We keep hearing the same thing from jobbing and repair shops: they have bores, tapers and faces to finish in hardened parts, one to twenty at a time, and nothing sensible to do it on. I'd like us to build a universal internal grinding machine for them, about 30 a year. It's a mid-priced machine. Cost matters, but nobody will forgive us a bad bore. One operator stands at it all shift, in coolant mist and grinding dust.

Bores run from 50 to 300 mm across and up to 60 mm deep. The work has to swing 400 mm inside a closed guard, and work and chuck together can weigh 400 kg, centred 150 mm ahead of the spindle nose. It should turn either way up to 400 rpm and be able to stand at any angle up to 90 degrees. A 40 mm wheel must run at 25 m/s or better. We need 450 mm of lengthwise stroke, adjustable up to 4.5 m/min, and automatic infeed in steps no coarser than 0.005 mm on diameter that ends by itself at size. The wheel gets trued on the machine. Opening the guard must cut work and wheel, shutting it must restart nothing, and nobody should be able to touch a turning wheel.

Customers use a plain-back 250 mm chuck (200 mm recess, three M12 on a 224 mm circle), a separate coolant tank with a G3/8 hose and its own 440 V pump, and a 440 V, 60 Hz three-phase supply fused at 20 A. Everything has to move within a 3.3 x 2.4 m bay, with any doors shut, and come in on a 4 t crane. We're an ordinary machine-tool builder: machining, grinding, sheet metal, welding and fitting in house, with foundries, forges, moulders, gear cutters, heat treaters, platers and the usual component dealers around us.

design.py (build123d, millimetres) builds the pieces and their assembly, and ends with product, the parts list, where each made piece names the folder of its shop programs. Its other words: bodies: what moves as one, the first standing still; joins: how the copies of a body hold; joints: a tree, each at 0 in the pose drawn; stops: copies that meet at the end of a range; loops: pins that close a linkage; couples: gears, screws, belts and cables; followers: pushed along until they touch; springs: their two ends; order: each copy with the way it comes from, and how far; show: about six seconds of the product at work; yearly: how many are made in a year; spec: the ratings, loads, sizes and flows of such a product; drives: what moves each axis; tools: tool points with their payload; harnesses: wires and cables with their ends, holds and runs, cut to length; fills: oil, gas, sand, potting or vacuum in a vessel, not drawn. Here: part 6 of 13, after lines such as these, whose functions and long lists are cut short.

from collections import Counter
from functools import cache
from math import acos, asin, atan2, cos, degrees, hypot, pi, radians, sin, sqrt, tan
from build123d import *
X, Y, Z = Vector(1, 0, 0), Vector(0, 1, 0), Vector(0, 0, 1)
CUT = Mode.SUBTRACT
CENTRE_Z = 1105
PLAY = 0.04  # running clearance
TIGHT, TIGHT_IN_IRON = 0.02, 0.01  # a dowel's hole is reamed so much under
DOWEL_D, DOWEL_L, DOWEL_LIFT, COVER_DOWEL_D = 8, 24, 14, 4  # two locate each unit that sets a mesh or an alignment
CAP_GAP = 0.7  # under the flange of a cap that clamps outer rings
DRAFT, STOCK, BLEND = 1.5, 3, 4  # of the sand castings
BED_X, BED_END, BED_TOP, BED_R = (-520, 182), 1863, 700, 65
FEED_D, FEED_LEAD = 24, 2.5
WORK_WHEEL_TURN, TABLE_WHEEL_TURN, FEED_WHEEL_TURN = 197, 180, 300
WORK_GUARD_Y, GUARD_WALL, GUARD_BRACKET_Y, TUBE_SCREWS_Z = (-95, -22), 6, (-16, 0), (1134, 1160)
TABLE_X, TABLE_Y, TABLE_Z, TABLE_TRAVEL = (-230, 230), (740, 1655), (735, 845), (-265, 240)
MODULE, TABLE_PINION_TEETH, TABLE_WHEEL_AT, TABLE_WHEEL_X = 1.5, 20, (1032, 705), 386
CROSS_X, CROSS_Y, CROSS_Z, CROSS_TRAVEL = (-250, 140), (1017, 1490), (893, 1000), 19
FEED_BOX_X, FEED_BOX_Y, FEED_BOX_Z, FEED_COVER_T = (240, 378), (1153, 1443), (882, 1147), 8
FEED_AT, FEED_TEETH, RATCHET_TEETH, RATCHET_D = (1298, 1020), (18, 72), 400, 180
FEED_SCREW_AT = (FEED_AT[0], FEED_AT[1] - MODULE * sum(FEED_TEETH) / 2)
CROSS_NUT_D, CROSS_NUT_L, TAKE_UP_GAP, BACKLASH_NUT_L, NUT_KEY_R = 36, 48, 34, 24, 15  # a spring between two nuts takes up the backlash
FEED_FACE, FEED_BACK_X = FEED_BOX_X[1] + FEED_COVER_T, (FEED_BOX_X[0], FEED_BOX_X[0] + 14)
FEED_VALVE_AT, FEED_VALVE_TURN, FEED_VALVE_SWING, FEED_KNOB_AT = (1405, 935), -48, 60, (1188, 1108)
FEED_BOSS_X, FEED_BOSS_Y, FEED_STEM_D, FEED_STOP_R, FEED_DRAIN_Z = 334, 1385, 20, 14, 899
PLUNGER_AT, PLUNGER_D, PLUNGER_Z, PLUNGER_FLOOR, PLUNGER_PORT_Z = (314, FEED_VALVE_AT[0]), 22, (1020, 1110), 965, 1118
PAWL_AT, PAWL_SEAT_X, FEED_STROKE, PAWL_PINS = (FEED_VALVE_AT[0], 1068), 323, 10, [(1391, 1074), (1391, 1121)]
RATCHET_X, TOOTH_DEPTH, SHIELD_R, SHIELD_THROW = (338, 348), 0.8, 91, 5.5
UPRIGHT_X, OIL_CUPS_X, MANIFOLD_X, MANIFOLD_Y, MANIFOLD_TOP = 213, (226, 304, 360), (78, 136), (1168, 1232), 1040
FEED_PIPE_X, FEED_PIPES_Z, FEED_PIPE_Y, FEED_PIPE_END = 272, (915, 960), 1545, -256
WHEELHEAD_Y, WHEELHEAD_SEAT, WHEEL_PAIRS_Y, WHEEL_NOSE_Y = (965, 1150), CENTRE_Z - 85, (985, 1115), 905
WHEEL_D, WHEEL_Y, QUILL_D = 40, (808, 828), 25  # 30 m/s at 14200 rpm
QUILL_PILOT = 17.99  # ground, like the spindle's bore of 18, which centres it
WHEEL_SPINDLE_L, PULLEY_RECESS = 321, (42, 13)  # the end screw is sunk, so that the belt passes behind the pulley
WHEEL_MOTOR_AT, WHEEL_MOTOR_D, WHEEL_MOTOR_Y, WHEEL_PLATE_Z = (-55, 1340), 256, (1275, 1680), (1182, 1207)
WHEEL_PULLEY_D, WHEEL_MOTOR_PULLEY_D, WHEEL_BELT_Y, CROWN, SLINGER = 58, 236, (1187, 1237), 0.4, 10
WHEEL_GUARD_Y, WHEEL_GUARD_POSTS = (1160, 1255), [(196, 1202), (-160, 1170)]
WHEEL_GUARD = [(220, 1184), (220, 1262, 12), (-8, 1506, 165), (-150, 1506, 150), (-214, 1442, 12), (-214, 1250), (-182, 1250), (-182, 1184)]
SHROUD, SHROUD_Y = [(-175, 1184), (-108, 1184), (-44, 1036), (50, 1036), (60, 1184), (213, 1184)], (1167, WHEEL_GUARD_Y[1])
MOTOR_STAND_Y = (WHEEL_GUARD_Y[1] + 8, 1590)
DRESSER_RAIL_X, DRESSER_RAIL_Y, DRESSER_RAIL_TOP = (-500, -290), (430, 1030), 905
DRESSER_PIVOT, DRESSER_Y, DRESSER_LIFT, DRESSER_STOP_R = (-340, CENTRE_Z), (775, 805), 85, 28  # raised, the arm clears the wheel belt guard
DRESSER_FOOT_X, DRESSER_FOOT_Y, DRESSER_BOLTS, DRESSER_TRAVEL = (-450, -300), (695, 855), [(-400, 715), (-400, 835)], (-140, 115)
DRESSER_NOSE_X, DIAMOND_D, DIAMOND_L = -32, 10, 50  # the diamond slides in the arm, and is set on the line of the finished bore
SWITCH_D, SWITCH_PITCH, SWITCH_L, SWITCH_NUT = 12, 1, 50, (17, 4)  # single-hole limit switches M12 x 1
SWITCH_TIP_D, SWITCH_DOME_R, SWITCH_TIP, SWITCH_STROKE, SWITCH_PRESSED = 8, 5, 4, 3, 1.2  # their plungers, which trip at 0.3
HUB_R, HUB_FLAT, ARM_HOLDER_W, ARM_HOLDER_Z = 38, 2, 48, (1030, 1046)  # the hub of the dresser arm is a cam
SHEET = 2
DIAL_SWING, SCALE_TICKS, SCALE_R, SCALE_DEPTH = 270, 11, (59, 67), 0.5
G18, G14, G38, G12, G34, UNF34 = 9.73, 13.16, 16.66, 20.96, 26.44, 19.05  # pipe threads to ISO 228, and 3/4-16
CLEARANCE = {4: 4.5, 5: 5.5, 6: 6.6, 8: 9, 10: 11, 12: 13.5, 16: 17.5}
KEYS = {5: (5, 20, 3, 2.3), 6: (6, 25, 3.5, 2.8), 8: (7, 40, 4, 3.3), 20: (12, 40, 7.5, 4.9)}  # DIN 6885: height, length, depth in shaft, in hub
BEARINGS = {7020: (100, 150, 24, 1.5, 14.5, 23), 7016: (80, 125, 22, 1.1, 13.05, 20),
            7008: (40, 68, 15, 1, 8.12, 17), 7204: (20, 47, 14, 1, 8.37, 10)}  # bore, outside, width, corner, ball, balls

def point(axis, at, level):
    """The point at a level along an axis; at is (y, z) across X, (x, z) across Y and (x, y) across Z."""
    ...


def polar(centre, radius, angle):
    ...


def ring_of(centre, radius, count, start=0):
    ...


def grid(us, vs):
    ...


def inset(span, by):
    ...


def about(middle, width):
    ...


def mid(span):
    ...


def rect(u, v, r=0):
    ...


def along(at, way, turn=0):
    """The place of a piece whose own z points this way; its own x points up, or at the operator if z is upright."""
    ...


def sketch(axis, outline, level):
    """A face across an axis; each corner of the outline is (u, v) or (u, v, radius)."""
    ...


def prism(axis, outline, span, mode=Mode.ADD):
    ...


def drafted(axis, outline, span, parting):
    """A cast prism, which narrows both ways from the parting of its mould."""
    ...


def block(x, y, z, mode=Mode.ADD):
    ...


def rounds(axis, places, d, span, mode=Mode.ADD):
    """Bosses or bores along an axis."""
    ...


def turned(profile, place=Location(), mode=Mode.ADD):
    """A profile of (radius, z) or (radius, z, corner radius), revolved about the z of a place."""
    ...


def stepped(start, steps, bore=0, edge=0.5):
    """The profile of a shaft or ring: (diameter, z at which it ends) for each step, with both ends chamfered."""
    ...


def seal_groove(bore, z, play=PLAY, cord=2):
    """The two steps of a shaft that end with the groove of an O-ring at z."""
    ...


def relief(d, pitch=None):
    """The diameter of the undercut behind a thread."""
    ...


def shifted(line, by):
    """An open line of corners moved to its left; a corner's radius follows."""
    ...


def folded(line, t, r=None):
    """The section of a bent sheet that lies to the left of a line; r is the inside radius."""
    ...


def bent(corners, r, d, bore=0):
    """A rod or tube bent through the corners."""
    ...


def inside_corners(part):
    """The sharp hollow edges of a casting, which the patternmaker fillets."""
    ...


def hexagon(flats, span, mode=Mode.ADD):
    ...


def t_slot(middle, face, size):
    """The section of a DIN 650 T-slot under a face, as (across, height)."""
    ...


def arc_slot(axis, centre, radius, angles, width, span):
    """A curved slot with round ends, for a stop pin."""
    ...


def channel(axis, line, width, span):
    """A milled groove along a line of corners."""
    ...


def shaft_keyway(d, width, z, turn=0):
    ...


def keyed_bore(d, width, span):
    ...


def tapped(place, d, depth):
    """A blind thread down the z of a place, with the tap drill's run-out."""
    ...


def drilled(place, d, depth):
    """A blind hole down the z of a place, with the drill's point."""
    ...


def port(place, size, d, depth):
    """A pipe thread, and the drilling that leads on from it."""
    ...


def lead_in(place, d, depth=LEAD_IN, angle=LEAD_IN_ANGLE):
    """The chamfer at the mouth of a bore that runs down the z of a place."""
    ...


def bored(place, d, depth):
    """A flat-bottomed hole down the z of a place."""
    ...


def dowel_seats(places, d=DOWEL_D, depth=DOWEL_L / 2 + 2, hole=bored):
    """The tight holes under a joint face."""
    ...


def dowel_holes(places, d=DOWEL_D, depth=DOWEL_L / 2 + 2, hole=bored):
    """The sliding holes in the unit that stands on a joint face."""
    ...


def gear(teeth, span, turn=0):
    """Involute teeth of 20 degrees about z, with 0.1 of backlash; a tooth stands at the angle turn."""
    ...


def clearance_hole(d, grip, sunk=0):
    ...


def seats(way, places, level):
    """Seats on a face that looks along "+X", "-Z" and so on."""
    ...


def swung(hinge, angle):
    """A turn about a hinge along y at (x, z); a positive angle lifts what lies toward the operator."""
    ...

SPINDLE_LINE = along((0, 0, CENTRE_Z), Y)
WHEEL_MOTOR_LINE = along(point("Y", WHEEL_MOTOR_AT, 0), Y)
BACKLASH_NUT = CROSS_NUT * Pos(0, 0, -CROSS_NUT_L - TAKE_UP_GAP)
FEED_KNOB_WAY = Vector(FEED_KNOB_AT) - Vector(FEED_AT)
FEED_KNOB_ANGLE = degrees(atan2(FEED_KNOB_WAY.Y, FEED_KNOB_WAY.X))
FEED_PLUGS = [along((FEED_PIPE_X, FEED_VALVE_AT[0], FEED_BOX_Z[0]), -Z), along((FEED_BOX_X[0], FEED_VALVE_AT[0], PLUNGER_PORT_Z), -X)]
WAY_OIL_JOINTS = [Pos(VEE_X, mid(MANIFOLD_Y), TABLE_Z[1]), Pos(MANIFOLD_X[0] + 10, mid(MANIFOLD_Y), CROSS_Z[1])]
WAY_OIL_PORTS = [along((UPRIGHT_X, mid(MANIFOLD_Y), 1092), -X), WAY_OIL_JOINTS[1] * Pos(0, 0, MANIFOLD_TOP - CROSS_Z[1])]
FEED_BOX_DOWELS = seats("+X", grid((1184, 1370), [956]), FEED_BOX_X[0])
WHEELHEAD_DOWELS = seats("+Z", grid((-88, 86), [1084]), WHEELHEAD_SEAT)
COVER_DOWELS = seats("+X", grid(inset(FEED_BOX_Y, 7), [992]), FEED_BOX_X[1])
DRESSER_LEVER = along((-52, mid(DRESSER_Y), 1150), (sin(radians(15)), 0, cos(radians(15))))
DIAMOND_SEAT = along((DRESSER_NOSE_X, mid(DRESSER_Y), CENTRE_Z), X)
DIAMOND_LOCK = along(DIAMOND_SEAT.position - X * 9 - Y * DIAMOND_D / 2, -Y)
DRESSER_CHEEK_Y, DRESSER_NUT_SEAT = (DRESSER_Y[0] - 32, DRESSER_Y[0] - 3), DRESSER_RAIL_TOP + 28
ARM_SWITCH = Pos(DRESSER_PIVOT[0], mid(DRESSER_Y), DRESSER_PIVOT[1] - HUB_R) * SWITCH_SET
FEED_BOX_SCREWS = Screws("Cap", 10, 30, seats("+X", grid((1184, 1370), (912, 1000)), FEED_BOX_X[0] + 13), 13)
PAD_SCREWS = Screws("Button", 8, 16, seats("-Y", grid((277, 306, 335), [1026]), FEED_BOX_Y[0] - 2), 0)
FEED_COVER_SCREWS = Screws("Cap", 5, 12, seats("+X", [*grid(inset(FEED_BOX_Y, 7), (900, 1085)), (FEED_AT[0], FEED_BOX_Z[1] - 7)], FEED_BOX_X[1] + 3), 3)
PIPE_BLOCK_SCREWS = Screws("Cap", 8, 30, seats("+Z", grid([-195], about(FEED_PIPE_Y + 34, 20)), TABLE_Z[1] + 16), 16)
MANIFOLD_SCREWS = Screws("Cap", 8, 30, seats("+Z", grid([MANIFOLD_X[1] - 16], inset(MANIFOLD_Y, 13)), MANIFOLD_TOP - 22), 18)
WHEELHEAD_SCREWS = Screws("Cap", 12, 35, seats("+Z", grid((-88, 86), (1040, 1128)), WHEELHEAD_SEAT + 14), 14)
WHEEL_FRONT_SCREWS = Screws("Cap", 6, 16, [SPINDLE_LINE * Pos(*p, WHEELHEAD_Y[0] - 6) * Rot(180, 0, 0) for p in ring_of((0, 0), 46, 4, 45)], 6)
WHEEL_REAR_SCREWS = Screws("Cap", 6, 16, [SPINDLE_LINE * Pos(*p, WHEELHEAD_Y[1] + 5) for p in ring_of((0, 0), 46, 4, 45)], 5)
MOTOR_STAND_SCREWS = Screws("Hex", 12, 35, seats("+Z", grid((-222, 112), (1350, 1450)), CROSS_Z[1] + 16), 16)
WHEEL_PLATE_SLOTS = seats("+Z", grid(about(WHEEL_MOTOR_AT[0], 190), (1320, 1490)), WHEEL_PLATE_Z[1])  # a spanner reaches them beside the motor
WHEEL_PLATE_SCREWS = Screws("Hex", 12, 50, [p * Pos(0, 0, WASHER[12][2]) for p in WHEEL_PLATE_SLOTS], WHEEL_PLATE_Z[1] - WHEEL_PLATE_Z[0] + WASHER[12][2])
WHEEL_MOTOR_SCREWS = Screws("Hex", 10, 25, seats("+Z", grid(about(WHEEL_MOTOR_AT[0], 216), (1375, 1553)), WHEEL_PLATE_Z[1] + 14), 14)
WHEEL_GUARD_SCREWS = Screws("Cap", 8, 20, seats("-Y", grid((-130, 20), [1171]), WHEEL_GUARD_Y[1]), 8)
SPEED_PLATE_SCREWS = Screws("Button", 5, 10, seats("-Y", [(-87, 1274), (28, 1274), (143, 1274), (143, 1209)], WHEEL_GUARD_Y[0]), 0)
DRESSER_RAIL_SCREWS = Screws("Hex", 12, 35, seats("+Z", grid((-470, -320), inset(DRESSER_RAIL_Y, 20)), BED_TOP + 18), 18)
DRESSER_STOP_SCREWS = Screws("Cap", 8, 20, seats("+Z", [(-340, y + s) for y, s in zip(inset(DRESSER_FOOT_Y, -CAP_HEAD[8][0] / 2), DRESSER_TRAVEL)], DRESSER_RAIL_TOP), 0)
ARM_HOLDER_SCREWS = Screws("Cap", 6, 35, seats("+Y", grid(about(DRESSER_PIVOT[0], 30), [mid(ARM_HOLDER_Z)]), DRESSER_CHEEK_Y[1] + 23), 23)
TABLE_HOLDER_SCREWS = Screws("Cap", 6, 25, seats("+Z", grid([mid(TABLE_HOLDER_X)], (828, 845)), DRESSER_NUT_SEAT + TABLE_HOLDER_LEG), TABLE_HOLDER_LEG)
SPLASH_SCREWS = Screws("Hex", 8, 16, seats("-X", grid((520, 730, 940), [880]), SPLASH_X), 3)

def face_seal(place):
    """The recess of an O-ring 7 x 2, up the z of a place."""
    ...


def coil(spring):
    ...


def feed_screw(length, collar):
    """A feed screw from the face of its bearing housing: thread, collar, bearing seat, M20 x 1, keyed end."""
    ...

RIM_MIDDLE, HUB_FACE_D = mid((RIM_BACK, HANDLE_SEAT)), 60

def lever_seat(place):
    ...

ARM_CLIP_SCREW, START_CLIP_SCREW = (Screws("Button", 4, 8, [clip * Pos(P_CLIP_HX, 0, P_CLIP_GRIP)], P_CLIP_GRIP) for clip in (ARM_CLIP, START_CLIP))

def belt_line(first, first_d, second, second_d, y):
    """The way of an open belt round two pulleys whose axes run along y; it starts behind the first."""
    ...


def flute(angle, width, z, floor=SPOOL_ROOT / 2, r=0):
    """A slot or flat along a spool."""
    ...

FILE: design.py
def make_wheel_nut():
    with BuildPart() as nut:
        turned(stepped(-CROSS_NUT_L, [(CROSS_NUT_D - PLAY, -12), (64, 0)], FEED_D))
        with Locations(*[(*p, -7) for p in ring_of((0, 0), 25, 3)]):
            clearance_hole(6, 5, 7)
    return nut.part


BACKLASH_SPRING = {"wire": 4, "outer": 35, "active_coils": 4, "free_length": 54, "fitted_length": TAKE_UP_GAP}
WHEEL_SCREW_L = round(FEED_BOX_X[0] - BACKLASH_NUT.position.X) + BACKLASH_NUT_L + CROSS_TRAVEL


def make_backlash_nut():
    with BuildPart() as nut:  # it slides on its key, and bears on the flank that the fixed nut leaves
        turned(stepped(-BACKLASH_NUT_L, [(CROSS_NUT_D - PLAY, 0)], FEED_D))
        block((NUT_KEY_R, CROSS_NUT_D), about(0, 6.1), (-BACKLASH_NUT_L, 0), CUT)
    return nut.part


def make_backlash_spring():
    with BuildPart() as spring:  # 440 N, against a grinding force of 300 N
        coil(BACKLASH_SPRING)
    return spring.part


def make_wheel_screw():
    with BuildPart() as screw:
        feed_screw(WHEEL_SCREW_L, -33)
    return screw.part


FEED_GEAR_Z, FEED_PINION_Z = (32, 48), (30, 50)


def feed_gear_blank():
    with BuildPart() as wheel:
        turned(stepped(10, [(36, FEED_GEAR_Z[0]), (MODULE * (FEED_TEETH[1] + 2), FEED_GEAR_Z[1])], 16))
    return wheel.part


def make_feed_gear():
    with BuildPart() as wheel:
        gear(FEED_TEETH[1], (10, FEED_GEAR_Z[1]), 180 / FEED_TEETH[1])
        add(feed_gear_blank(), mode=Mode.INTERSECT)
        keyed_bore(16, 5, (10, FEED_GEAR_Z[1]))
    return wheel.part


# Ratchet and dial are keyed to a sleeve on the feed shaft. With the hub knob slackened they turn on it together, which sets the size at which
# the feed ends and makes up for each dressing; the knob clamps them again between the keyed handwheel and the shaft's collar.
FEED_COLLAR, SLEEVE_D, DIAL_BORE, DIAL_BACK = 76, 36, 32, 146.5
FEED_KEYS = [(SLEEVE_D, 94), (DIAL_BORE, 165), (20, 202)]  # seat and place under ratchet, dial and handwheel
RATCHET_HUB, RATCHET_Z = 80, tuple(x - FEED_BOX_X[0] for x in RATCHET_X)
SHIELD_X, SHIELD_SEAT, FEED_BUSH_D, SINTERED_D = (RATCHET_X[1] + 0.3, RATCHET_X[1] + 3.3), 42, 44, 22


def feed_shaft_blank(pinion=MODULE * (FEED_TEETH[0] + 2)):
    with BuildPart() as shaft:
        turned(stepped(2, [(16 - PLAY, 16.1), (23, FEED_PINION_Z[0]), (pinion, FEED_PINION_Z[1]), (23, 70), (29, FEED_COLLAR), (20 - PLAY, 219),
                           (relief(12), 222), (12, 238)]))
    return shaft.part


def make_feed_shaft():
    with BuildPart() as shaft:
        add(feed_shaft_blank(pinion=20))
        gear(FEED_TEETH[0], FEED_PINION_Z, 180 - FEED_WHEEL_TURN)
        shaft_keyway(FEED_KEYS[2][0], 6, FEED_KEYS[2][1])
    return shaft.part


def make_feed_sleeve():
    with BuildPart() as sleeve:
        turned(stepped(FEED_COLLAR, [(44, RATCHET_HUB), (SLEEVE_D - PLAY, DIAL_BACK), (DIAL_BORE - PLAY, FEED_HUB_Z[0] - 0.5)], 20))
        for d, z in FEED_KEYS[:2]:
            shaft_keyway(d, 6, z)
    return sleeve.part


def make_feed_bush():
    with BuildPart() as bush:  # carries the feed sleeve, and on its nose the shield
        turned(stepped(RATCHET_X[1] + 0.1, [(SHIELD_SEAT, SHIELD_X[1] + 0.2), (54, FEED_BOX_X[1]), (FEED_BUSH_D + 0.04, FEED_FACE)], SLEEVE_D))
    return bush.part


TEETH_LEFT_OUT = 8  # here the pawl strokes idle: the feed ends at size, after a turn at most, and the wheel sparks out
RATCHET_EDGE = [polar((0, 0), r, 360 * k / RATCHET_TEETH) for k in range(TEETH_LEFT_OUT, RATCHET_TEETH) for r in (RATCHET_D / 2, RATCHET_D / 2 - TOOTH_DEPTH)]


def ratchet_blank():
    (z0, z1), r = RATCHET_Z, SLEEVE_D / 2
    with BuildPart() as ratchet:
        turned([(r, RATCHET_HUB), (25.5, RATCHET_HUB), (26, RATCHET_HUB + 0.5), (26, z0, 2), (RATCHET_D / 2 + 1, z0), (RATCHET_D / 2 + 1, z1), (r, z1)])
    return ratchet.part


def make_ratchet():
    with BuildPart() as ratchet:  # a tooth feeds 0.003 on the diameter
        add(ratchet_blank())
        split(bisect_by=Plane.XY.offset(RATCHET_Z[0]), keep=Keep.BOTTOM)
        prism("Z", RATCHET_EDGE, RATCHET_Z)
        keyed_bore(SLEEVE_D, 6, (RATCHET_HUB, RATCHET_Z[1]))
    return ratchet.part


# The room under the feed plunger is open to the tank. While the table runs out, the reversing spool puts the supply over the plunger, which
# strokes the pawl; while it runs in, the spool opens that line to the tank too, and the spring lifts it. Turned down, the feed valve joins both
# ends of the plunger, and it stays up.
FEED_SPRING = {"wire": 2, "outer": 18, "active_coils": 10, "free_length": 78, "fitted_length": PLUNGER_Z[0] - PLUNGER_FLOOR}
PAWL_SPRING_X, PAWL_SPRING_Z = 358, (PAWL_PINS[0][1] + 2, PAWL_PINS[1][1] - 2)
PAWL_SPRING = {"wire": 0.6, "outer": 6, "active_coils": 36, "free_length": 30, "fitted_length": PAWL_SPRING_Z[1] - PAWL_SPRING_Z[0]}
PAWL_X, PLUNGER_FLAT = (FEED_BOSS_X + 0.2, PAWL_SEAT_X + 29.8), about(PAWL_AT[1], 16)
PLUNGER_SEALS_Z, GLIDE_GROOVE_D, GLIDE_GROOVE_W = inset(PLUNGER_Z, 10), 17.1, 2.2  # ISO 7425-1


def make_feed_plunger():
    z0, z1 = PLUNGER_Z
    grooves = [step for z in PLUNGER_SEALS_Z for step in zip((PLUNGER_D - PLAY, GLIDE_GROOVE_D), about(z, GLIDE_GROOVE_W))]
    with BuildPart() as plunger:
        turned(stepped(z0, [*grooves, (PLUNGER_D - PLAY, z1)]))
        block((PAWL_SEAT_X - PLUNGER_AT[0], PLUNGER_D), about(0, PLUNGER_D), PLUNGER_FLAT, CUT)
        rounds("X", [(0, PAWL_AT[1])], 10, about(0, PLUNGER_D), CUT)
    return plunger.part


def make_plunger_seal():
    with BuildPart() as seal:
        turned(rect((GLIDE_GROOVE_D / 2, PLUNGER_D / 2), about(0, GLIDE_GROOVE_W - 0.2)))
    return seal.part


def make_feed_spring():
    with BuildPart() as spring:  # 90 to 130 N, against 380 N of oil
        coil(FEED_SPRING)
    return spring.part


def make_pawl_spring():
    with BuildPart() as spring:
        coil(PAWL_SPRING)
    return spring.part


def make_anchor_pin(length):
    with BuildPart() as pin:  # z = 0 is the neck for the spring's hook
        turned(stepped(3 - length, [(4, -0.7), (2.8, 0.7), (4, 3)], edge=0.4))
    return pin.part


def make_pawl_screw():
    with BuildPart() as screw:
        turned(stepped(-16, [(10, -3), (relief(10), 0), (12 - PLAY, 30), (18, 39)]))
        hexagon(6, (34, 39), CUT)
    return screw.part


def make_feed_pawl():
    (y, z), tip = PAWL_AT, polar(FEED_AT, SHIELD_R, 3.2)
    with BuildPart() as pawl:  # at rest it lies on the shield, and the handwheel is free
        prism("X", [tip, (y - 4, tip[1] + 1, 2), (y + 10, z - 8, 10), (y + 10, z + 11, 10), (y - 19, z + 11, 5), (y - 19, z + 1, 4), (y - 9, z - 6, 6), (*polar(tip, 8, 55), 6)], PAWL_X)
        rounds("X", [PAWL_AT], 12, PAWL_X, CUT)
        rounds("X", PAWL_PINS[:1], 4, PAWL_X, CUT)
    return pawl.part


def make_pawl_shield():
    arm = lambda reach, aside, r=0: (*polar(polar(FEED_AT, reach, FEED_KNOB_ANGLE), aside, FEED_KNOB_ANGLE + 90), r)
    knob = FEED_KNOB_WAY.length
    with BuildPart() as shield:  # the feed knob turns it, so that the pawl drops off it for 0 to 5 teeth
        prism("X", [FEED_AT, polar(FEED_AT, 2 * SHIELD_R, -0.7), polar(FEED_AT, 2 * SHIELD_R, 8), polar(FEED_AT, 20, 90)], SHIELD_X)
        rounds("X", [FEED_AT], 2 * SHIELD_R, SHIELD_X, Mode.INTERSECT)
        rounds("X", [FEED_AT], SHIELD_SEAT + 20, SHIELD_X)
        prism("X", [arm(0, -18), arm(knob + 16, -9, 8), arm(knob + 16, 9, 8), arm(0, 18)], SHIELD_X)
        prism("X", [arm(*corner) for corner in rect(about(knob, 2 * SHIELD_THROW + 8), about(0, 6.2), 3)], SHIELD_X, CUT)
        rounds("X", [FEED_AT], SHIELD_SEAT + 0.2, SHIELD_X, CUT)
    return shield.part


def feed_box_outline(less=0):
    (y0, y1), (z0, z1) = inset(FEED_BOX_Y, less), inset(FEED_BOX_Z, less)
    return [(y0, z0, 8), (y1, z0, 8), (y1, z1, 26 - less), (y0, z1, 26 - less)]


def feed_box_casting():
    x0, x1 = FEED_BOX_X
    with BuildPart() as box:
        prism("X", feed_box_outline(), FEED_BOX_X)
        fillet(box.edges().group_by(Axis.X)[0], 6)
        prism("Y", rect((262, 350), (950, 1040), 5), (FEED_BOX_Y[0] - 2, FEED_BOX_Y[0]))  # pad for a stop bracket
        prism("X", feed_box_outline(13), (FEED_BOSS_X, x1), CUT)
        prism("X", [(min(y, FEED_BOSS_Y), z, r) for y, z, r in feed_box_outline(13)], (FEED_BACK_X[1], FEED_BOSS_X), CUT)  # leaves a boss for plunger and valve
    return box.part


def make_feed_box():
    (x0, _), y1, (z0, z1), (x, y) = FEED_BOX_X, FEED_BOX_Y[1], FEED_BOX_Z, PLUNGER_AT
    with BuildPart() as box:
        add(feed_box_casting())
        for at, d in ((FEED_SCREW_AT, 74), (FEED_AT, SINTERED_D), ((FEED_AT[0], FEED_DRAIN_Z), 7)):
            rounds("X", [at], d, FEED_BACK_X, CUT)
        rounds("Z", grid(OIL_CUPS_X[1:], [FEED_AT[0]]), 8, (z1 - 13, z1), CUT)

        # both pipes lead to the valve, the upper one also over the plunger; the valve's groove leads under it
        rounds("X", [FEED_VALVE_AT], FEED_STEM_D, (x0, FEED_BOSS_X), CUT)
        lead_in(along(point("X", FEED_VALVE_AT, FEED_BOSS_X), X), FEED_STEM_D)
        rounds("Z", [PLUNGER_AT], PLUNGER_D, (PLUNGER_FLOOR, z1), CUT)
        rounds("Z", [PLUNGER_AT], 5, (FEED_VALVE_AT[1], PLUNGER_FLOOR), CUT)
        tapped(Pos(x, y, z1), G34, 14)
        channel("X", [PAWL_AT, (y, PAWL_AT[1] - FEED_STROKE)], 12, (x, FEED_BOSS_X))
        for place in seats("+Y", grid([FEED_PIPE_X], FEED_PIPES_Z), y1):
            port(place, G14, 7, y1 - y + 4)
        port(FEED_PLUGS[0], G18, 5, PLUNGER_PORT_Z - z0)
        port(FEED_PLUGS[1], G18, 7, x - x0)
        drilled(along(point("X", PAWL_PINS[1], FEED_BOSS_X), X), 4, 15)
        dowel_holes(FEED_BOX_DOWELS, hole=drilled)
        dowel_seats(COVER_DOWELS, COVER_DOWEL_D, 10, drilled)
        PAD_SCREWS.tap(through=15)
        FEED_BOX_SCREWS.clear(1)
        FEED_COVER_SCREWS.tap()
    return box.part


def feed_cover_blank():
    with BuildPart() as cover:
        prism("X", feed_box_outline(), (FEED_BOX_X[1], FEED_FACE))
    return cover.part


def make_feed_cover():
    x, pin = (FEED_BOX_X[1], FEED_FACE), FEED_VALVE_TURN - 90
    with BuildPart() as cover:
        add(feed_cover_blank())
        for at, d in ((FEED_AT, FEED_BUSH_D), (FEED_VALVE_AT, FEED_STEM_D + 0.3), (FEED_KNOB_AT, FEED_STEM_D)):
            rounds("X", [at], d, x, CUT)
        arc_slot("X", FEED_VALVE_AT, FEED_STOP_R, (pin - FEED_VALVE_SWING, pin), 4.1, (FEED_FACE - 4, FEED_FACE))
        prism("Y", [(FEED_FACE - SCALE_DEPTH, FEED_AT[1]), *grid([FEED_FACE], about(FEED_AT[1], 2 * SCALE_DEPTH))], DIAL_INDEX_Y, CUT)
        dowel_holes(COVER_DOWELS, COVER_DOWEL_D, 5, drilled)
        FEED_COVER_SCREWS.clear(5)
    return cover.part


DIAL_BEVEL, DIAL_TICKS, DIAL_TICK_DEPTH = [(108, 158), (96, 164)], 125, 0.3  # a tick is 0.01 on the diameter
DIAL_INDEX_Y = (FEED_AT[0] + 110, FEED_AT[0] + 122)  # the feed ends as the longest tick reaches this line
DIAL_DISH_R, DIAL_DISH_Z = (28, 82), (166, 184)


def feed_dial_blank():
    with BuildPart() as dial:
        turned([(DIAL_BORE / 2, DIAL_BACK), (108, DIAL_BACK), *DIAL_BEVEL, (96, 182, 3), (28, 182), (28, 184), (DIAL_BORE / 2, 184)])
    return dial.part


def dial_tick(k):
    """The ends of a tick's root, as (radius, z)."""
    (r0, z0), (r1, z1) = DIAL_BEVEL
    return [(r0 + part * (r1 - r0), z0 + part * (z1 - z0) - DIAL_TICK_DEPTH) for part in (-0.1, 0.3 if k % 5 else 0.5 if k else 0.7)]


def make_feed_dial():
    with BuildPart() as dial:
        add(feed_dial_blank())
        turned(rect(DIAL_DISH_R, DIAL_DISH_Z), mode=CUT)
        keyed_bore(DIAL_BORE, 6, (DIAL_BACK, FEED_HUB_Z[0]))
        ticks = []
        for k in range(DIAL_TICKS):
            (r0, z0), (r1, z1) = dial_tick(k)
            tick = extrude(sketch("X", [(0, z0), (0.55, z0 + 0.5), (-0.55, z0 + 0.5)], r0), amount=hypot(r1 - r0, z1 - z0), dir=(r1 - r0, 0, z1 - z0), mode=Mode.PRIVATE)
            ticks.append(Rot(0, 0, 360 * k / DIAL_TICKS) * tick)
        add(ticks, mode=CUT)
    return dial.part


FEED_RIM_R, FEED_RIM_Z, FEED_HUB_Z = (98, 122), (208, 232), (184, 220)
FEED_HANDLE, FEED_SPOKE_LINE = (106, 0, FEED_RIM_Z[1]), [(18, 202), (108, mid(FEED_RIM_Z))]


def feed_handwheel_casting():
    (inner, rim), back, front, (z0, z1) = FEED_RIM_R, FEED_RIM_Z[0], FEED_RIM_Z[1] + STOCK, inset(FEED_HUB_Z, -STOCK)
    with BuildPart() as wheel:
        turned([(inner, back, 9), (rim + STOCK - 0.5, back, 4), (rim + STOCK, mid(FEED_RIM_Z)), (rim + STOCK - 0.5, front, 4), (inner, front, 12)])
        turned([(0, z0), (30, z0), (31.5, z1, 9), (0, z1)])
        for (reach, height), wide in zip(FEED_SPOKE_LINE, (38, 32)):  # a flat, dished spoke
            with BuildSketch(Plane.YZ.offset(reach)):
                with Locations((0, height)):
                    SlotOverall(wide, 11)
        spoke = loft(mode=Mode.PRIVATE)
        with PolarLocations(0, 3, 60):
            add(spoke)
        fillet(inside_corners(wheel.part), BLEND)
        rounds("Z", [FEED_HANDLE], 20, (mid(FEED_RIM_Z) - 1, front - 0.5))
    return wheel.part


def feed_handwheel_rim():
    (z0, z1), r = FEED_RIM_Z, FEED_RIM_R[1]
    with BuildPart() as rim:
        turned([(0, z0), (r, z0, 7), (r, z1, 7), (0, z1)])
    return rim.part


def make_feed_handwheel():
    with BuildPart() as outline:
        add(feed_handwheel_rim())
        rounds("Z", [(0, 0)], 2 * FEED_RIM_R[1] - 18, (FEED_HUB_Z[0], mid(FEED_RIM_Z)))
    with BuildPart() as wheel:
        add(feed_handwheel_casting())
        add(outline.part, mode=Mode.INTERSECT)
        rounds("Z", [(0, 0)], HUB_FACE_D + 4, (FEED_HUB_Z[1], FEED_RIM_Z[1]), CUT)
        tapped(Pos(FEED_HANDLE), 10, 14)
        keyed_bore(20, 6, FEED_HUB_Z)
    return wheel.part


def make_feed_hub_knob():
    with BuildPart() as knob:  # clamps handwheel, dial and sleeve
        turned(stepped(FEED_HUB_Z[1], [(44, 228), (58, 254)], edge=2))
        tapped(along((0, 0, FEED_HUB_Z[1]), -Z), 12, 21)
    return knob.part


FEED_VALVE_GROOVE = about(PLUNGER_AT[0] - FEED_FACE, 6)
FEED_VALVE_SEALS, FEED_KNOB_SEAL, FEED_VALVE_ROOT = (-130, -60), -FEED_COVER_T / 2, 14
FEED_VALVE_SLOTS = (180 - FEED_VALVE_TURN, FEED_VALVE_SWING - FEED_VALVE_TURN)
CIRCLIP_GROOVE = [(FEED_STEM_D - PLAY, -FEED_COVER_T - 1.3), (19, -FEED_COVER_T)]  # DIN 471


def make_feed_valve():
    land, (rear, front) = FEED_STEM_D - PLAY, FEED_VALVE_SEALS
    with BuildPart() as valve:
        turned(stepped(-138, [*seal_groove(FEED_STEM_D, rear), (land, FEED_VALVE_GROOVE[0]), (FEED_VALVE_ROOT, FEED_VALVE_GROOVE[1]), *seal_groove(FEED_STEM_D, front),
                              *CIRCLIP_GROOVE, (land, 0.1), (36, 30)], edge=1))
        for angle in FEED_VALVE_SLOTS:
            flute(angle, 5, (FEED_PIPE_X - FEED_FACE - 4, FEED_VALVE_GROOVE[1] - 1), FEED_VALVE_ROOT / 2, 2.4)
        drilled(along((-FEED_STOP_R, 0, 0.1), -Z), 4 - TIGHT, 10)
        block((16, 18), (-18, 18), (6, 30), CUT)
        lever_seat(along((16, 0, 20), X))
    return valve.part

def make_feed_knob():
    end = SHIELD_X[1] + 1 - FEED_FACE
    with BuildPart() as knob:  # its crank pin sets the shield; an O-ring keeps it there
        turned(stepped(end, [*CIRCLIP_GROOVE, *seal_groove(FEED_STEM_D, FEED_KNOB_SEAL), (FEED_STEM_D - PLAY, 0.1), (26, 6), (38, 28)], edge=1))
        drilled(along((SHIELD_THROW, 0, end), -Z), 6 - TIGHT, 14)
    return knob.part


def make_oil_cup():
    with BuildPart() as cup:
        turned([(1.5, -8), (4, -8), (4, 0), (4.5, 0), (4.5, 9), (7, 11), (7, 20), (8, 20), (8, 23, 1.5), (0, 23), (0, 20), (6, 20), (6, 12), (1.5, 9)])
    return cup.part


def make_way_oil_manifold():
    with BuildPart() as manifold:
        prism("Z", rect(MANIFOLD_X, MANIFOLD_Y, 6), (CROSS_Z[1], MANIFOLD_TOP))
        chamfer(manifold.edges().group_by(Axis.Z)[-1], 2)
        tapped(WAY_OIL_PORTS[1], 10, 10)
        rounds("Z", [tuple(WAY_OIL_PORTS[1].position)], 5, (CROSS_Z[1], MANIFOLD_TOP), CUT)
        face_seal(WAY_OIL_JOINTS[1])
        MANIFOLD_SCREWS.clear(22)
    return manifold.part


HOSE_NIPPLE = 20


def make_hose_nipple():
    with BuildPart() as nipple:
        turned(stepped(-8, [(10, 0), (12, HOSE_NIPPLE)]))
        hexagon(14, (0, 6))
        rounds("Z", [(0, 0)], 4, (-8, HOSE_NIPPLE), CUT)
    return nipple.part


FEED_PIPE = [(0, 10, 0), (0, FEED_PIPE_Y - FEED_BOX_Y[1], 0), (FEED_PIPE_END - FEED_PIPE_X, FEED_PIPE_Y - FEED_BOX_Y[1], 0)], 30, 10, 8


def make_feed_pipe():
    with BuildPart() as pipe:
        bent(*FEED_PIPE)
    return pipe.part


def make_pipe_block():
    y, z = FEED_PIPE_Y, TABLE_Z[1]
    with BuildPart() as post:
        prism("X", [(y - 12, z), (y + 56, z), (y + 56, z + 16), (y + 12, z + 16, 5.5), (y + 12, 975, 4), (y - 12, 975, 4)], about(-195, 20))
        rounds("X", grid([y], FEED_PIPES_Z), 10.2, about(-195, 20), CUT)
        PIPE_BLOCK_SCREWS.clear()
    return post.part


# Wheelhead and its drive

WHEELHEAD_CORE, WHEELHEAD_NOSE = 60, 122


def wheelhead_casting():
    (y0, y1), sole, rise = inset(WHEELHEAD_Y, -STOCK), WHEELHEAD_SEAT - STOCK, 110 * tan(radians(DRAFT))
    side = [(1047, 68, 5), (1146, 68, 8), (1168, 46, 8)]
    outline = [(0, sole - rise), (104, sole), (104, 1046, 5), *[(x, z, r) for z, x, r in side], (0, 1169.2), *[(-x, z, r) for z, x, r in side[::-1]], (-110, 1046, 5), (-110, sole)]
    nose, shoulder = WHEELHEAD_NOSE / 2, y0 + 43
    with BuildPart() as head:  # parted on x = 0
        prism("Z", [(0, shoulder), (110, shoulder + rise), (110, y1), (0, y1 + rise), (-110, y1), (-110, shoulder + rise)], (1000, 1200))
        turned([(0, y0 - rise), (nose, y0 - rise), (nose, shoulder - 3, 12), (nose + 9, shoulder + 4), (0, shoulder + 4)], SPINDLE_LINE)
        prism("Y", outline, (y0 - rise, y1 + rise), Mode.INTERSECT)
        prism("Z", [(0, y0 - rise), (110, y0), (110, y1 + rise), (-110, y1 + rise), (-110, y0)], (1000, 1200), Mode.INTERSECT)
        rounds("Y", [(0, CENTRE_Z)], WHEELHEAD_CORE, inset(WHEELHEAD_Y, -10), CUT)
    return head.part


def make_wheelhead():
    with BuildPart() as head:
        add(wheelhead_casting())
        block((-120, 120), WHEELHEAD_Y, (WHEELHEAD_SEAT, 1200), Mode.INTERSECT)
        rounds("Y", [(0, CENTRE_Z)], BEARINGS[7008][1], WHEELHEAD_Y, CUT)
        dowel_holes(WHEELHEAD_DOWELS, hole=drilled)
        WHEELHEAD_SCREWS.clear(14)
        WHEEL_FRONT_SCREWS.tap()
        WHEEL_REAR_SCREWS.tap()
    return head.part


def make_rating_plate():
    with BuildPart() as plate:
        prism("Z", rect(about(0, 50), about(0, 86), 3), (0, 1))
    return plate.part


def make_wheel_spindle():
    with BuildPart() as spindle:  # nose, seat of four 7008, M40 x 1.5, pulley seat
        turned(stepped(0, [(56, 45), (48, 65 - SLINGER), (39, 68 - SLINGER), (40, 231), (relief(40, 1.5), 234), (40, 253), (27, 256), (28, WHEEL_SPINDLE_L)], edge=1))
        for x in ((-28, -25), (25, 28)):  # spanner flats
            block(x, (-28, 28), (0, 14), CUT)
        tapped(along((0, 0, 0), -Z), 16, 44)
        rounds("Z", [(0, 0)], 18, (0, 18), CUT)  # the quill's pilot
        for turn in (0, 180):  # two opposite keys keep it in balance
            shaft_keyway(28, 8, 290, turn)
        tapped(Pos(0, 0, WHEEL_SPINDLE_L), 8, 17)
    return spindle.part


def wheel_spacer(bore, outside):
    turned(stepped(0, [(outside, WHEEL_PAIRS_Y[1] - WHEEL_PAIRS_Y[0] - 2 * BEARINGS[7008][2])], bore, 0.3))


def make_slinger():
    with BuildPart() as slinger:  # runs in the cap with a gap of 0.3
        turned(stepped(0, [(48, 1), (59.4, 4), (54, 7), (59.4, SLINGER)], 40.02, 0.3))
    return slinger.part


def make_inner_spacer():
    with BuildPart() as spacer:  # ground with the outer one, so that the nut closes the ground-in preload of the two tandem pairs
        wheel_spacer(40.1, 48)
    return spacer.part


def make_outer_spacer():
    with BuildPart() as spacer:
        wheel_spacer(60, 67.9)
    return spacer.part


NOSE_GAP_D, CAP_GROOVE_D, CAP_GROOVE_Z, CAP_DRAIN_D = 56.6, 66, (6, 17), 6


def wheel_front_cap_blank():
    with BuildPart() as cap:
        turned([(30, -5), (34 - PLAY, -5), (34 - PLAY, 0), (62, 0), (62, 16), (56, 24), (38, 26), (38, 33), (NOSE_GAP_D / 2, 33), (NOSE_GAP_D / 2, 8), (30, 8)])
    return cap.part


def make_wheel_front_cap():
    with BuildPart() as cap:
        add(wheel_front_cap_blank())
        rounds("Z", [(0, 0)], CAP_GROOVE_D, CAP_GROOVE_Z, CUT)  # catches what passes the gap round the nose, and drains it downward
        rounds("X", [(0, mid(CAP_GROOVE_Z))], CAP_DRAIN_D, (-63, 0), CUT)
        with Locations(*[(*p, 6) for p in ring_of((0, 0), 46, 4, 45)]):
            clearance_hole(6, 6, 25)
    return cap.part


def make_wheel_rear_cap():
    with BuildPart() as cap:
        turned([(30, -20), (34 - PLAY, -20), (34 - PLAY, CAP_GAP), (56, CAP_GAP), (56, 11), (55, 12), (21.3, 12), (21.3, 6), (30, 6)])
        with Locations(*[(*p, 5) for p in ring_of((0, 0), 46, 4, 45)]):
            clearance_hole(6, 5, 7)
    return cap.part


def make_quill():
    reach = WHEEL_NOSE_Y - WHEEL_Y[1]
    with BuildPart() as quill:
        turned([(0, -40), (7, -40), (8, -39), (8, -21), (6.5, -21), (6.5, -17), (QUILL_PILOT / 2, -17), (QUILL_PILOT / 2, 0), (22, 0),
                (22, 20), (QUILL_D / 2, 30, 6), (QUILL_D / 2, reach), (5, reach), (5, reach + 12), (0, reach + 12)])
        for x in ((-22, -18), (18, 22)):  # spanner flats
            block(x, (-22, 22), (6, 30), CUT)
        tapped(Pos(0, 0, reach + 12), 6, 17)
    return quill.part


def make_grinding_wheel():
    width = WHEEL_Y[1] - WHEEL_Y[0]
    with BuildPart() as wheel:  # recessed on one side, ISO 603 type 5
        turned([(5.05, 0), (WHEEL_D / 2, 0), (WHEEL_D / 2, width), (8.5, width), (8.5, 12.4), (5.05, 12.4)])
    return wheel.part


def crowned(d, span):
    """The rim of a flat pulley, which falls away over a quarter at each side."""
    flat = inset(span, (span[1] - span[0]) / 4)
    return [(d / 2 - CROWN, span[0]), (d / 2, flat[0]), (d / 2, flat[1]), (d / 2 - CROWN, span[1])]


TWIN_KEYWAYS = rect(about(0, 28 + 2 * KEYS[8][3]), about(0, 8))


def wheel_pulley_blank():
    with BuildPart() as pulley:
        turned([(14, 0), (20, 0), (21, 1), (21, 26), *crowned(WHEEL_PULLEY_D, (26, 82)), (14, 82)])
        rounds("Z", [(0, 0)], PULLEY_RECESS[0], (82 - PULLEY_RECESS[1], 82), CUT)
    return pulley.part


def make_wheel_pulley():
    with BuildPart() as pulley:
        add(wheel_pulley_blank())
        prism("Z", TWIN_KEYWAYS, (0, 82), CUT)
    return pulley.part


PULLEY_WEB_R, PULLEY_WEB_Z = (30, WHEEL_MOTOR_PULLEY_D / 2 - 9), 14


def wheel_motor_pulley_blank():
    hub, rim = PULLEY_WEB_R
    with BuildPart() as pulley:
        turned([(14, 0), (rim, 0), (rim, -7), *crowned(WHEEL_MOTOR_PULLEY_D, (-7, 51)), (hub, 51), (hub, 60), (14, 60)])
    return pulley.part


def make_wheel_motor_pulley():
    with BuildPart() as pulley:
        add(wheel_motor_pulley_blank())
        turned(rect(PULLEY_WEB_R, (PULLEY_WEB_Z, 51)), mode=CUT)
        keyed_bore(28, 8, (0, 60))
    return pulley.part


def make_wheel_belt():
    y0, y1 = WHEEL_BELT_Y
    with BuildPart() as loop:
        for grow, mode in ((3, Mode.ADD), (0, CUT)):
            extrude(Face(belt_line(WHEEL_MOTOR_AT, WHEEL_MOTOR_PULLEY_D + grow, (0, CENTRE_Z), WHEEL_PULLEY_D + grow, y0)), amount=y1 - y0, dir=Y, mode=mode)
    return loop.part


def make_wheel_motor():
    r, (y0, y1), (x, _), foot = WHEEL_MOTOR_D / 2, WHEEL_MOTOR_Y, WHEEL_MOTOR_AT, WHEEL_PLATE_Z[1]
    with BuildPart() as motor:
        turned([(0, y0), (50, y0), (r - 4, y0 + 14, 18), (r - 4, y0 + 48), (r, y0 + 48), (r, y1 - 120), (r + 3, y1 - 120), (r + 3, y1, 35), (0, y1)], WHEEL_MOTOR_LINE)
        for angle in range(0, 360, 90):
            arc_slot("Y", WHEEL_MOTOR_AT, 90, about(angle, 50), 14, (y0, y0 + 24))  # vents in the end shield
            for radius in (40, 60, 80):  # grille of the fan cowl
                arc_slot("Y", WHEEL_MOTOR_AT, radius, about(angle, 62), 8, (y1 - 6, y1))
        rounds("Y", ring_of(WHEEL_MOTOR_AT, 100, 4, 45), 14, (y0 + 3, y0 + 14))  # tie bolts
        for angle in (-90, 0, 90):  # screws of the fan cowl, and its round plate
            turned(stepped(r, [(10, r + 6)], edge=1), WHEEL_MOTOR_LINE * Rot(0, 0, angle) * along((0, 0, y1 - 110), X))
        rounds("X", [(y1 - 82, WHEEL_MOTOR_AT[1])], 28, (x + r, x + r + 4))
        for side, y in grid((-1, 1), ((1345, 1395), (1520, 1578))):
            prism("Z", rect(about(x + side * 98, 56), y, 6), (foot, foot + 14))
        for y in (1356, 1534):  # webs from the feet to the frame
            prism("Y", [(x - 124, foot + 14), (x + 124, foot + 14), (x + 112, foot + 85), (x - 112, foot + 85)], about(y, 10))
        prism("X", rect((1412, 1530), (foot + 24, 1303), 6), (x + 95, x + 169))  # terminal box and its lid
        prism("X", rect((1414, 1528), (foot + 26, 1301), 5), (x + 169, x + 172))
        rounds("X", grid((1422, 1520), (foot + 34, 1293)), 8, (x + 172, x + 174.5))
        rounds("Y", [WHEEL_MOTOR_AT], 35.1, (y0, y0 + 150), CUT)
        WHEEL_MOTOR_SCREWS.clear()
    return motor.part


def make_wheel_motor_shaft():
    with BuildPart() as shaft:
        turned(stepped(1, [(28, 60), (35, 234.9)]))
        shaft_keyway(28, 8, 32)
        tapped(along((0, 0, 1), -Z), 8, 17)
    return shaft.part


def motor_stand_casting():
    (y0, y1), z0, z1 = MOTOR_STAND_Y, CROSS_Z[1], WHEEL_PLATE_Z[0]
    with BuildPart() as stand:
        prism("Z", rect((-240, 130), (y0, 1480), 10), (z0, z0 + 16))
        prism("X", [(y0, z0), (1475, z0), (1475, z0 + 25, 20), (y1 - 10, 1100), (y1 - 10, z1), (y0, z1)], (-180, 70))
        prism("Z", rect((-188, 78), (y0 + 20, y1), 5), (1100, 1124))
        prism("X", [(y0 + 16, z0), (1459, z0), (1459, z0 + 32), (y1 - 26, 1108), (y1 - 26, z1 - 22), (y0 + 16, z1 - 22)], (-166, 56), CUT)
    return stand.part


def make_motor_stand():
    with BuildPart() as stand:
        add(motor_stand_casting())
        MOTOR_STAND_SCREWS.clear()
        WHEEL_PLATE_SCREWS.tap(through=22)  # these also take eye bolts
        WHEEL_GUARD_SCREWS.tap()
    return stand.part


def wheel_motor_plate_blank():
    with BuildPart() as plate:
        prism("Z", rect(about(WHEEL_MOTOR_AT[0], 284), (1285, 1598), 5), WHEEL_PLATE_Z)
    return plate.part


def make_wheel_motor_plate():
    with BuildPart() as plate:
        add(wheel_motor_plate_blank())
        with BuildSketch(*WHEEL_PLATE_SLOTS):  # slid forward, it slackens the belt; slid back, it stretches it by up to 1.8%
            SlotCenterToCenter(40, CLEARANCE[12])
        extrude(amount=WHEEL_PLATE_Z[0] - WHEEL_PLATE_Z[1], mode=CUT)
        WHEEL_MOTOR_SCREWS.tap(through=WHEEL_PLATE_Z[1] - WHEEL_PLATE_Z[0])
    return plate.part


def wheel_guard_casting():
    y0, y1 = WHEEL_GUARD_Y
    with BuildPart() as guard:
        prism("Y", WHEEL_GUARD, WHEEL_GUARD_Y)
        fillet([edge for edge in guard.edges().group_by(Axis.Y)[0] if edge.bounding_box().max.Z > WHEEL_GUARD[-2][1] + 1], 5)
        prism("Y", shifted(WHEEL_GUARD, GUARD_WALL), (y0 + GUARD_WALL, y1), CUT)
        prism("Y", [(-182, 1190), (-182, 1152, 10), (-140, 1152, 10), (-110, 1190)], (y0, y0 + GUARD_WALL))
    return guard.part


def make_wheel_belt_guard():
    with BuildPart() as guard:
        add(wheel_guard_casting())
        rounds("Y", WHEEL_GUARD_POSTS, CLEARANCE[8], WHEEL_GUARD_Y, CUT)
        SPEED_PLATE_SCREWS.tap(through=GUARD_WALL)
    return guard.part


WHEEL_GUARD_SLOPE = degrees(atan2(WHEEL_GUARD[2][1] - WHEEL_GUARD[1][1], WHEEL_GUARD[2][0] - WHEEL_GUARD[1][0]))
SPEED_PLATE = along(point("Y", polar(WHEEL_GUARD[1], 58, WHEEL_GUARD_SLOPE), mid(WHEEL_GUARD_Y)), point("Y", polar((0, 0), 1, WHEEL_GUARD_SLOPE - 90), 0), 90)


def make_wheel_guard_plate():
    y = (WHEEL_GUARD_Y[1], MOTOR_STAND_Y[0])
    with BuildPart() as plate:
        prism("Y", [*WHEEL_GUARD[:-1], (-182, 1148, 5), (-96, 1148, 5), (-47, 1032, 5), (54, 1032, 5), (62, 1148, 5), (180, 1148, 5)], y)
        prism("Y", rect(about(WHEEL_MOTOR_AT[0], 86), about(WHEEL_MOTOR_AT[1], 46), 23), y, CUT)
        rounds("Y", WHEEL_GUARD_POSTS, 8, y, CUT)
        WHEEL_GUARD_SCREWS.clear()
    return plate.part


def make_pulley_shroud():
    with BuildPart() as shroud:  # shuts the wheel belt guard from below
        prism("Y", folded(SHROUD, SHEET), SHROUD_Y)
    return shroud.part


def make_shroud_end():
    y, inside = (SHROUD_Y[0], SHROUD_Y[0] + SHEET), shifted(SHROUD, SHEET)
    with BuildPart() as end:
        prism("Y", [(x, z, SHEET + 0.5) for x, z, _ in inside[1:-1]], y)
        with BuildSketch(Plane.XZ.offset(-y[1])):  # the pulley passes as the wheelhead is lifted off its dowels
            SlotCenterPoint((0, CENTRE_Z + DOWEL_LIFT / 2), (0, CENTRE_Z), WHEEL_PULLEY_D + 4)
        extrude(amount=SHEET, mode=CUT)
    return end.part


GUARD_POST = WHEEL_GUARD_Y[1] - WHEEL_GUARD_Y[0] - GUARD_WALL


def make_guard_post():
    with BuildPart() as post:
        turned(stepped(-8, [(8, -2), (relief(8), 0), (16, GUARD_POST), (relief(8), GUARD_POST + 3), (8, GUARD_POST + 19)]))
        rounds("X", [(0, GUARD_POST - 12)], 5, (-8, 8), CUT)  # for a tommy bar
    return post.part


# Dresser, splash guard and lamp

DRESSER_WAY_Y = inset(DRESSER_RAIL_Y, 42)


def dresser_rail_casting():
    (x0, x1), top = DRESSER_RAIL_X, DRESSER_RAIL_TOP
    with BuildPart() as rail:
        prism("Z", rect(DRESSER_RAIL_X, DRESSER_RAIL_Y, 10), (BED_TOP, BED_TOP + 18))
        prism("Y", [(x0, BED_TOP), (x1 - 14, BED_TOP), (x1 - 14, top - 45), (x1, top - 32), (x1, top, 4), (x0, top)], DRESSER_WAY_Y)
        prism("Z", rect((x0 + 16, x1 - 30), inset(DRESSER_WAY_Y, 16), 15), (BED_TOP, top - 40), CUT)
    return rail.part


def make_dresser_rail():
    with BuildPart() as rail:  # it is slung by eye bolts in its T-slot
        add(dresser_rail_casting())
        prism("Y", t_slot(DRESSER_BOLTS[0][0], DRESSER_RAIL_TOP, 14), DRESSER_WAY_Y, CUT)
        DRESSER_RAIL_SCREWS.clear()
        DRESSER_STOP_SCREWS.tap()
        SPLASH_SCREWS.tap()
    return rail.part


DRESSER_NUT_SEATS, DRESSER_SLOT_FLOOR = inset(DRESSER_FOOT_Y, 38), DRESSER_Y[0] - 7


def dresser_stand_casting():
    (x, z), seat, parting = DRESSER_PIVOT, DRESSER_RAIL_TOP, mid(DRESSER_CHEEK_Y)
    with BuildPart() as stand:
        drafted("Y", rect(DRESSER_FOOT_X, (seat - STOCK - 2.5, seat + 32), 4), DRESSER_FOOT_Y, parting)
        drafted("Y", [(-440, seat + 10), (x + 39, seat + 10), (x + 39, z + 40, 38), (x - 40, z + 40, 38)], DRESSER_CHEEK_Y, parting)
        turned([(0, DRESSER_CHEEK_Y[1]), (37, DRESSER_CHEEK_Y[1]), (35, DRESSER_Y[0] + STOCK), (0, DRESSER_Y[0] + STOCK)], along(point("Y", DRESSER_PIVOT, 0), Y))
        fillet(inside_corners(stand.part), 3)
    return stand.part


def make_dresser_stand():
    seat, face = DRESSER_RAIL_TOP, DRESSER_Y[0]
    with BuildPart() as stand:
        add(dresser_stand_casting())
        block(DRESSER_FOOT_X, DRESSER_FOOT_Y, (seat - 10, seat), CUT)
        for y in zip(DRESSER_FOOT_Y, DRESSER_NUT_SEATS):  # seats for the clamp nuts
            block(DRESSER_FOOT_X, y, (DRESSER_NUT_SEAT, seat + 40), CUT)
        rounds("Y", [DRESSER_PIVOT], 80, (face, face + STOCK), CUT)
        rounds("Y", [DRESSER_PIVOT], 16, (DRESSER_CHEEK_Y[0], face), CUT)
        arc_slot("Y", DRESSER_PIVOT, DRESSER_STOP_R, (-120, DRESSER_LIFT - 120), 6.2, (DRESSER_SLOT_FLOOR, face))
        rounds("Z", DRESSER_BOLTS, CLEARANCE[12], (seat, DRESSER_NUT_SEAT), CUT)
        for screws in (ARM_HOLDER_SCREWS, TABLE_HOLDER_SCREWS, ARM_CLIP_SCREW):
            screws.tap()
    return stand.part


def make_dresser_arm():
    (x, z), nose = DRESSER_PIVOT, DRESSER_NOSE_X
    seat = (DRESSER_LEVER.position.X, DRESSER_LEVER.position.Z)
    with BuildPart() as arm:
        prism("Y", [(x - HUB_R, z - HUB_R, HUB_R), (x + 50, z - HUB_R, 30), (-90, z - 18, 10), (-80, z - 55, 6), (nose, z - 55, 6), (nose, seat[1] - (nose - seat[0]) * tan(radians(15)), 2),
                    (*polar(seat, 26, 165), 4), (-90, z + 18, 10), (x + 50, z + HUB_R, 30), (x - HUB_R, z + HUB_R, HUB_R)], DRESSER_Y)
        flat = sketch("Y", rect(about(x, HUB_R), about(z - HUB_R, 2 * HUB_FLAT)), DRESSER_Y[0])  # frees the arm switch when the arm is up
        extrude(swung(DRESSER_PIVOT, -DRESSER_LIFT) * flat, amount=DRESSER_Y[1] - DRESSER_Y[0], dir=Y, mode=CUT)
        rounds("Y", [DRESSER_PIVOT], 20, DRESSER_Y, CUT)
        drilled(along(point("Y", polar(DRESSER_PIVOT, DRESSER_STOP_R, -120), DRESSER_Y[0]), -Y), 6 - TIGHT, 12)
        lever_seat(DRESSER_LEVER)
        drilled(DIAMOND_SEAT, DIAMOND_D, DIAMOND_L - 2)
        turned(rect((0, 3), (-DIAMOND_D / 2, 12)), DIAMOND_LOCK, CUT)
    return arm.part


DISC_SPRING_H, DISC_SPRING_T = 2.8, 2.25  # as fitted, 3.15 free; two, nested, press the arm with 7000 N
DRESSER_PIN = DRESSER_Y[1] - DRESSER_Y[0] + DISC_SPRING_H + DISC_SPRING_T


def make_dresser_pin():
    with BuildPart() as pin:
        turned(stepped(-26, [(16, -4), (relief(16), 0), (20 - PLAY, DRESSER_PIN), (34, DRESSER_PIN + 10)], edge=1))
        for x in ((-17, -13.5), (13.5, 17)):
            block(x, (-17, 17), (DRESSER_PIN + 2, DRESSER_PIN + 10), CUT)
    return pin.part


def make_disc_spring():
    with BuildPart() as disc:
        turned([(20, 0), (20, DISC_SPRING_T), (10.2, DISC_SPRING_H), (10.2, DISC_SPRING_H - DISC_SPRING_T)])
    return disc.part


def make_diamond():
    r = (DIAMOND_D - 0.02) / 2
    with BuildPart() as nib:
        turned([(0, -DIAMOND_L), (r - 0.5, -DIAMOND_L), (r, 0.5 - DIAMOND_L), (r, -5), (0.4, 0), (0, 0)])
    return nib.part


# Two break contacts on the dresser stand lie side by side in the pump's circuit. The arm's hub holds one open until the arm is up; a cam on the table opens the
# other once the wheel has passed the diamond. With both open the pump stops, before the quill's collar reaches the diamond, wherever the stand is clamped.

def make_limit_switch():
    with BuildPart() as body:
        turned(stepped(-SWITCH_L, [(SWITCH_D, 0)]))
        bored(Location(), SWITCH_TIP_D + PLAY, 16)
    return body.part


def make_switch_plunger():
    r = SWITCH_TIP_D / 2
    half = asin(r / SWITCH_DOME_R) / 2
    with BuildPart() as plunger:
        turned([(0, -12), (r, -12), (r, SWITCH_TIP - r * tan(half)), (SWITCH_DOME_R * tan(half), SWITCH_TIP, SWITCH_DOME_R), (0, SWITCH_TIP)])
    return plunger.part


def make_switch_nut():
    flats, high = SWITCH_NUT
    with BuildPart() as nut:
        hexagon(flats, (0, high))
        rounds("Z", [(0, 0)], SWITCH_D, (0, high), CUT)
    return nut.part


def make_arm_switch_holder():
    face = DRESSER_CHEEK_Y[1]
    with BuildPart() as holder:
        block(about(DRESSER_PIVOT[0], ARM_HOLDER_W), (face, face + 30), ARM_HOLDER_Z)
        rounds("Z", [tuple(ARM_SWITCH.position)], SWITCH_D, ARM_HOLDER_Z, CUT)
        ARM_HOLDER_SCREWS.clear(7)
    return holder.part
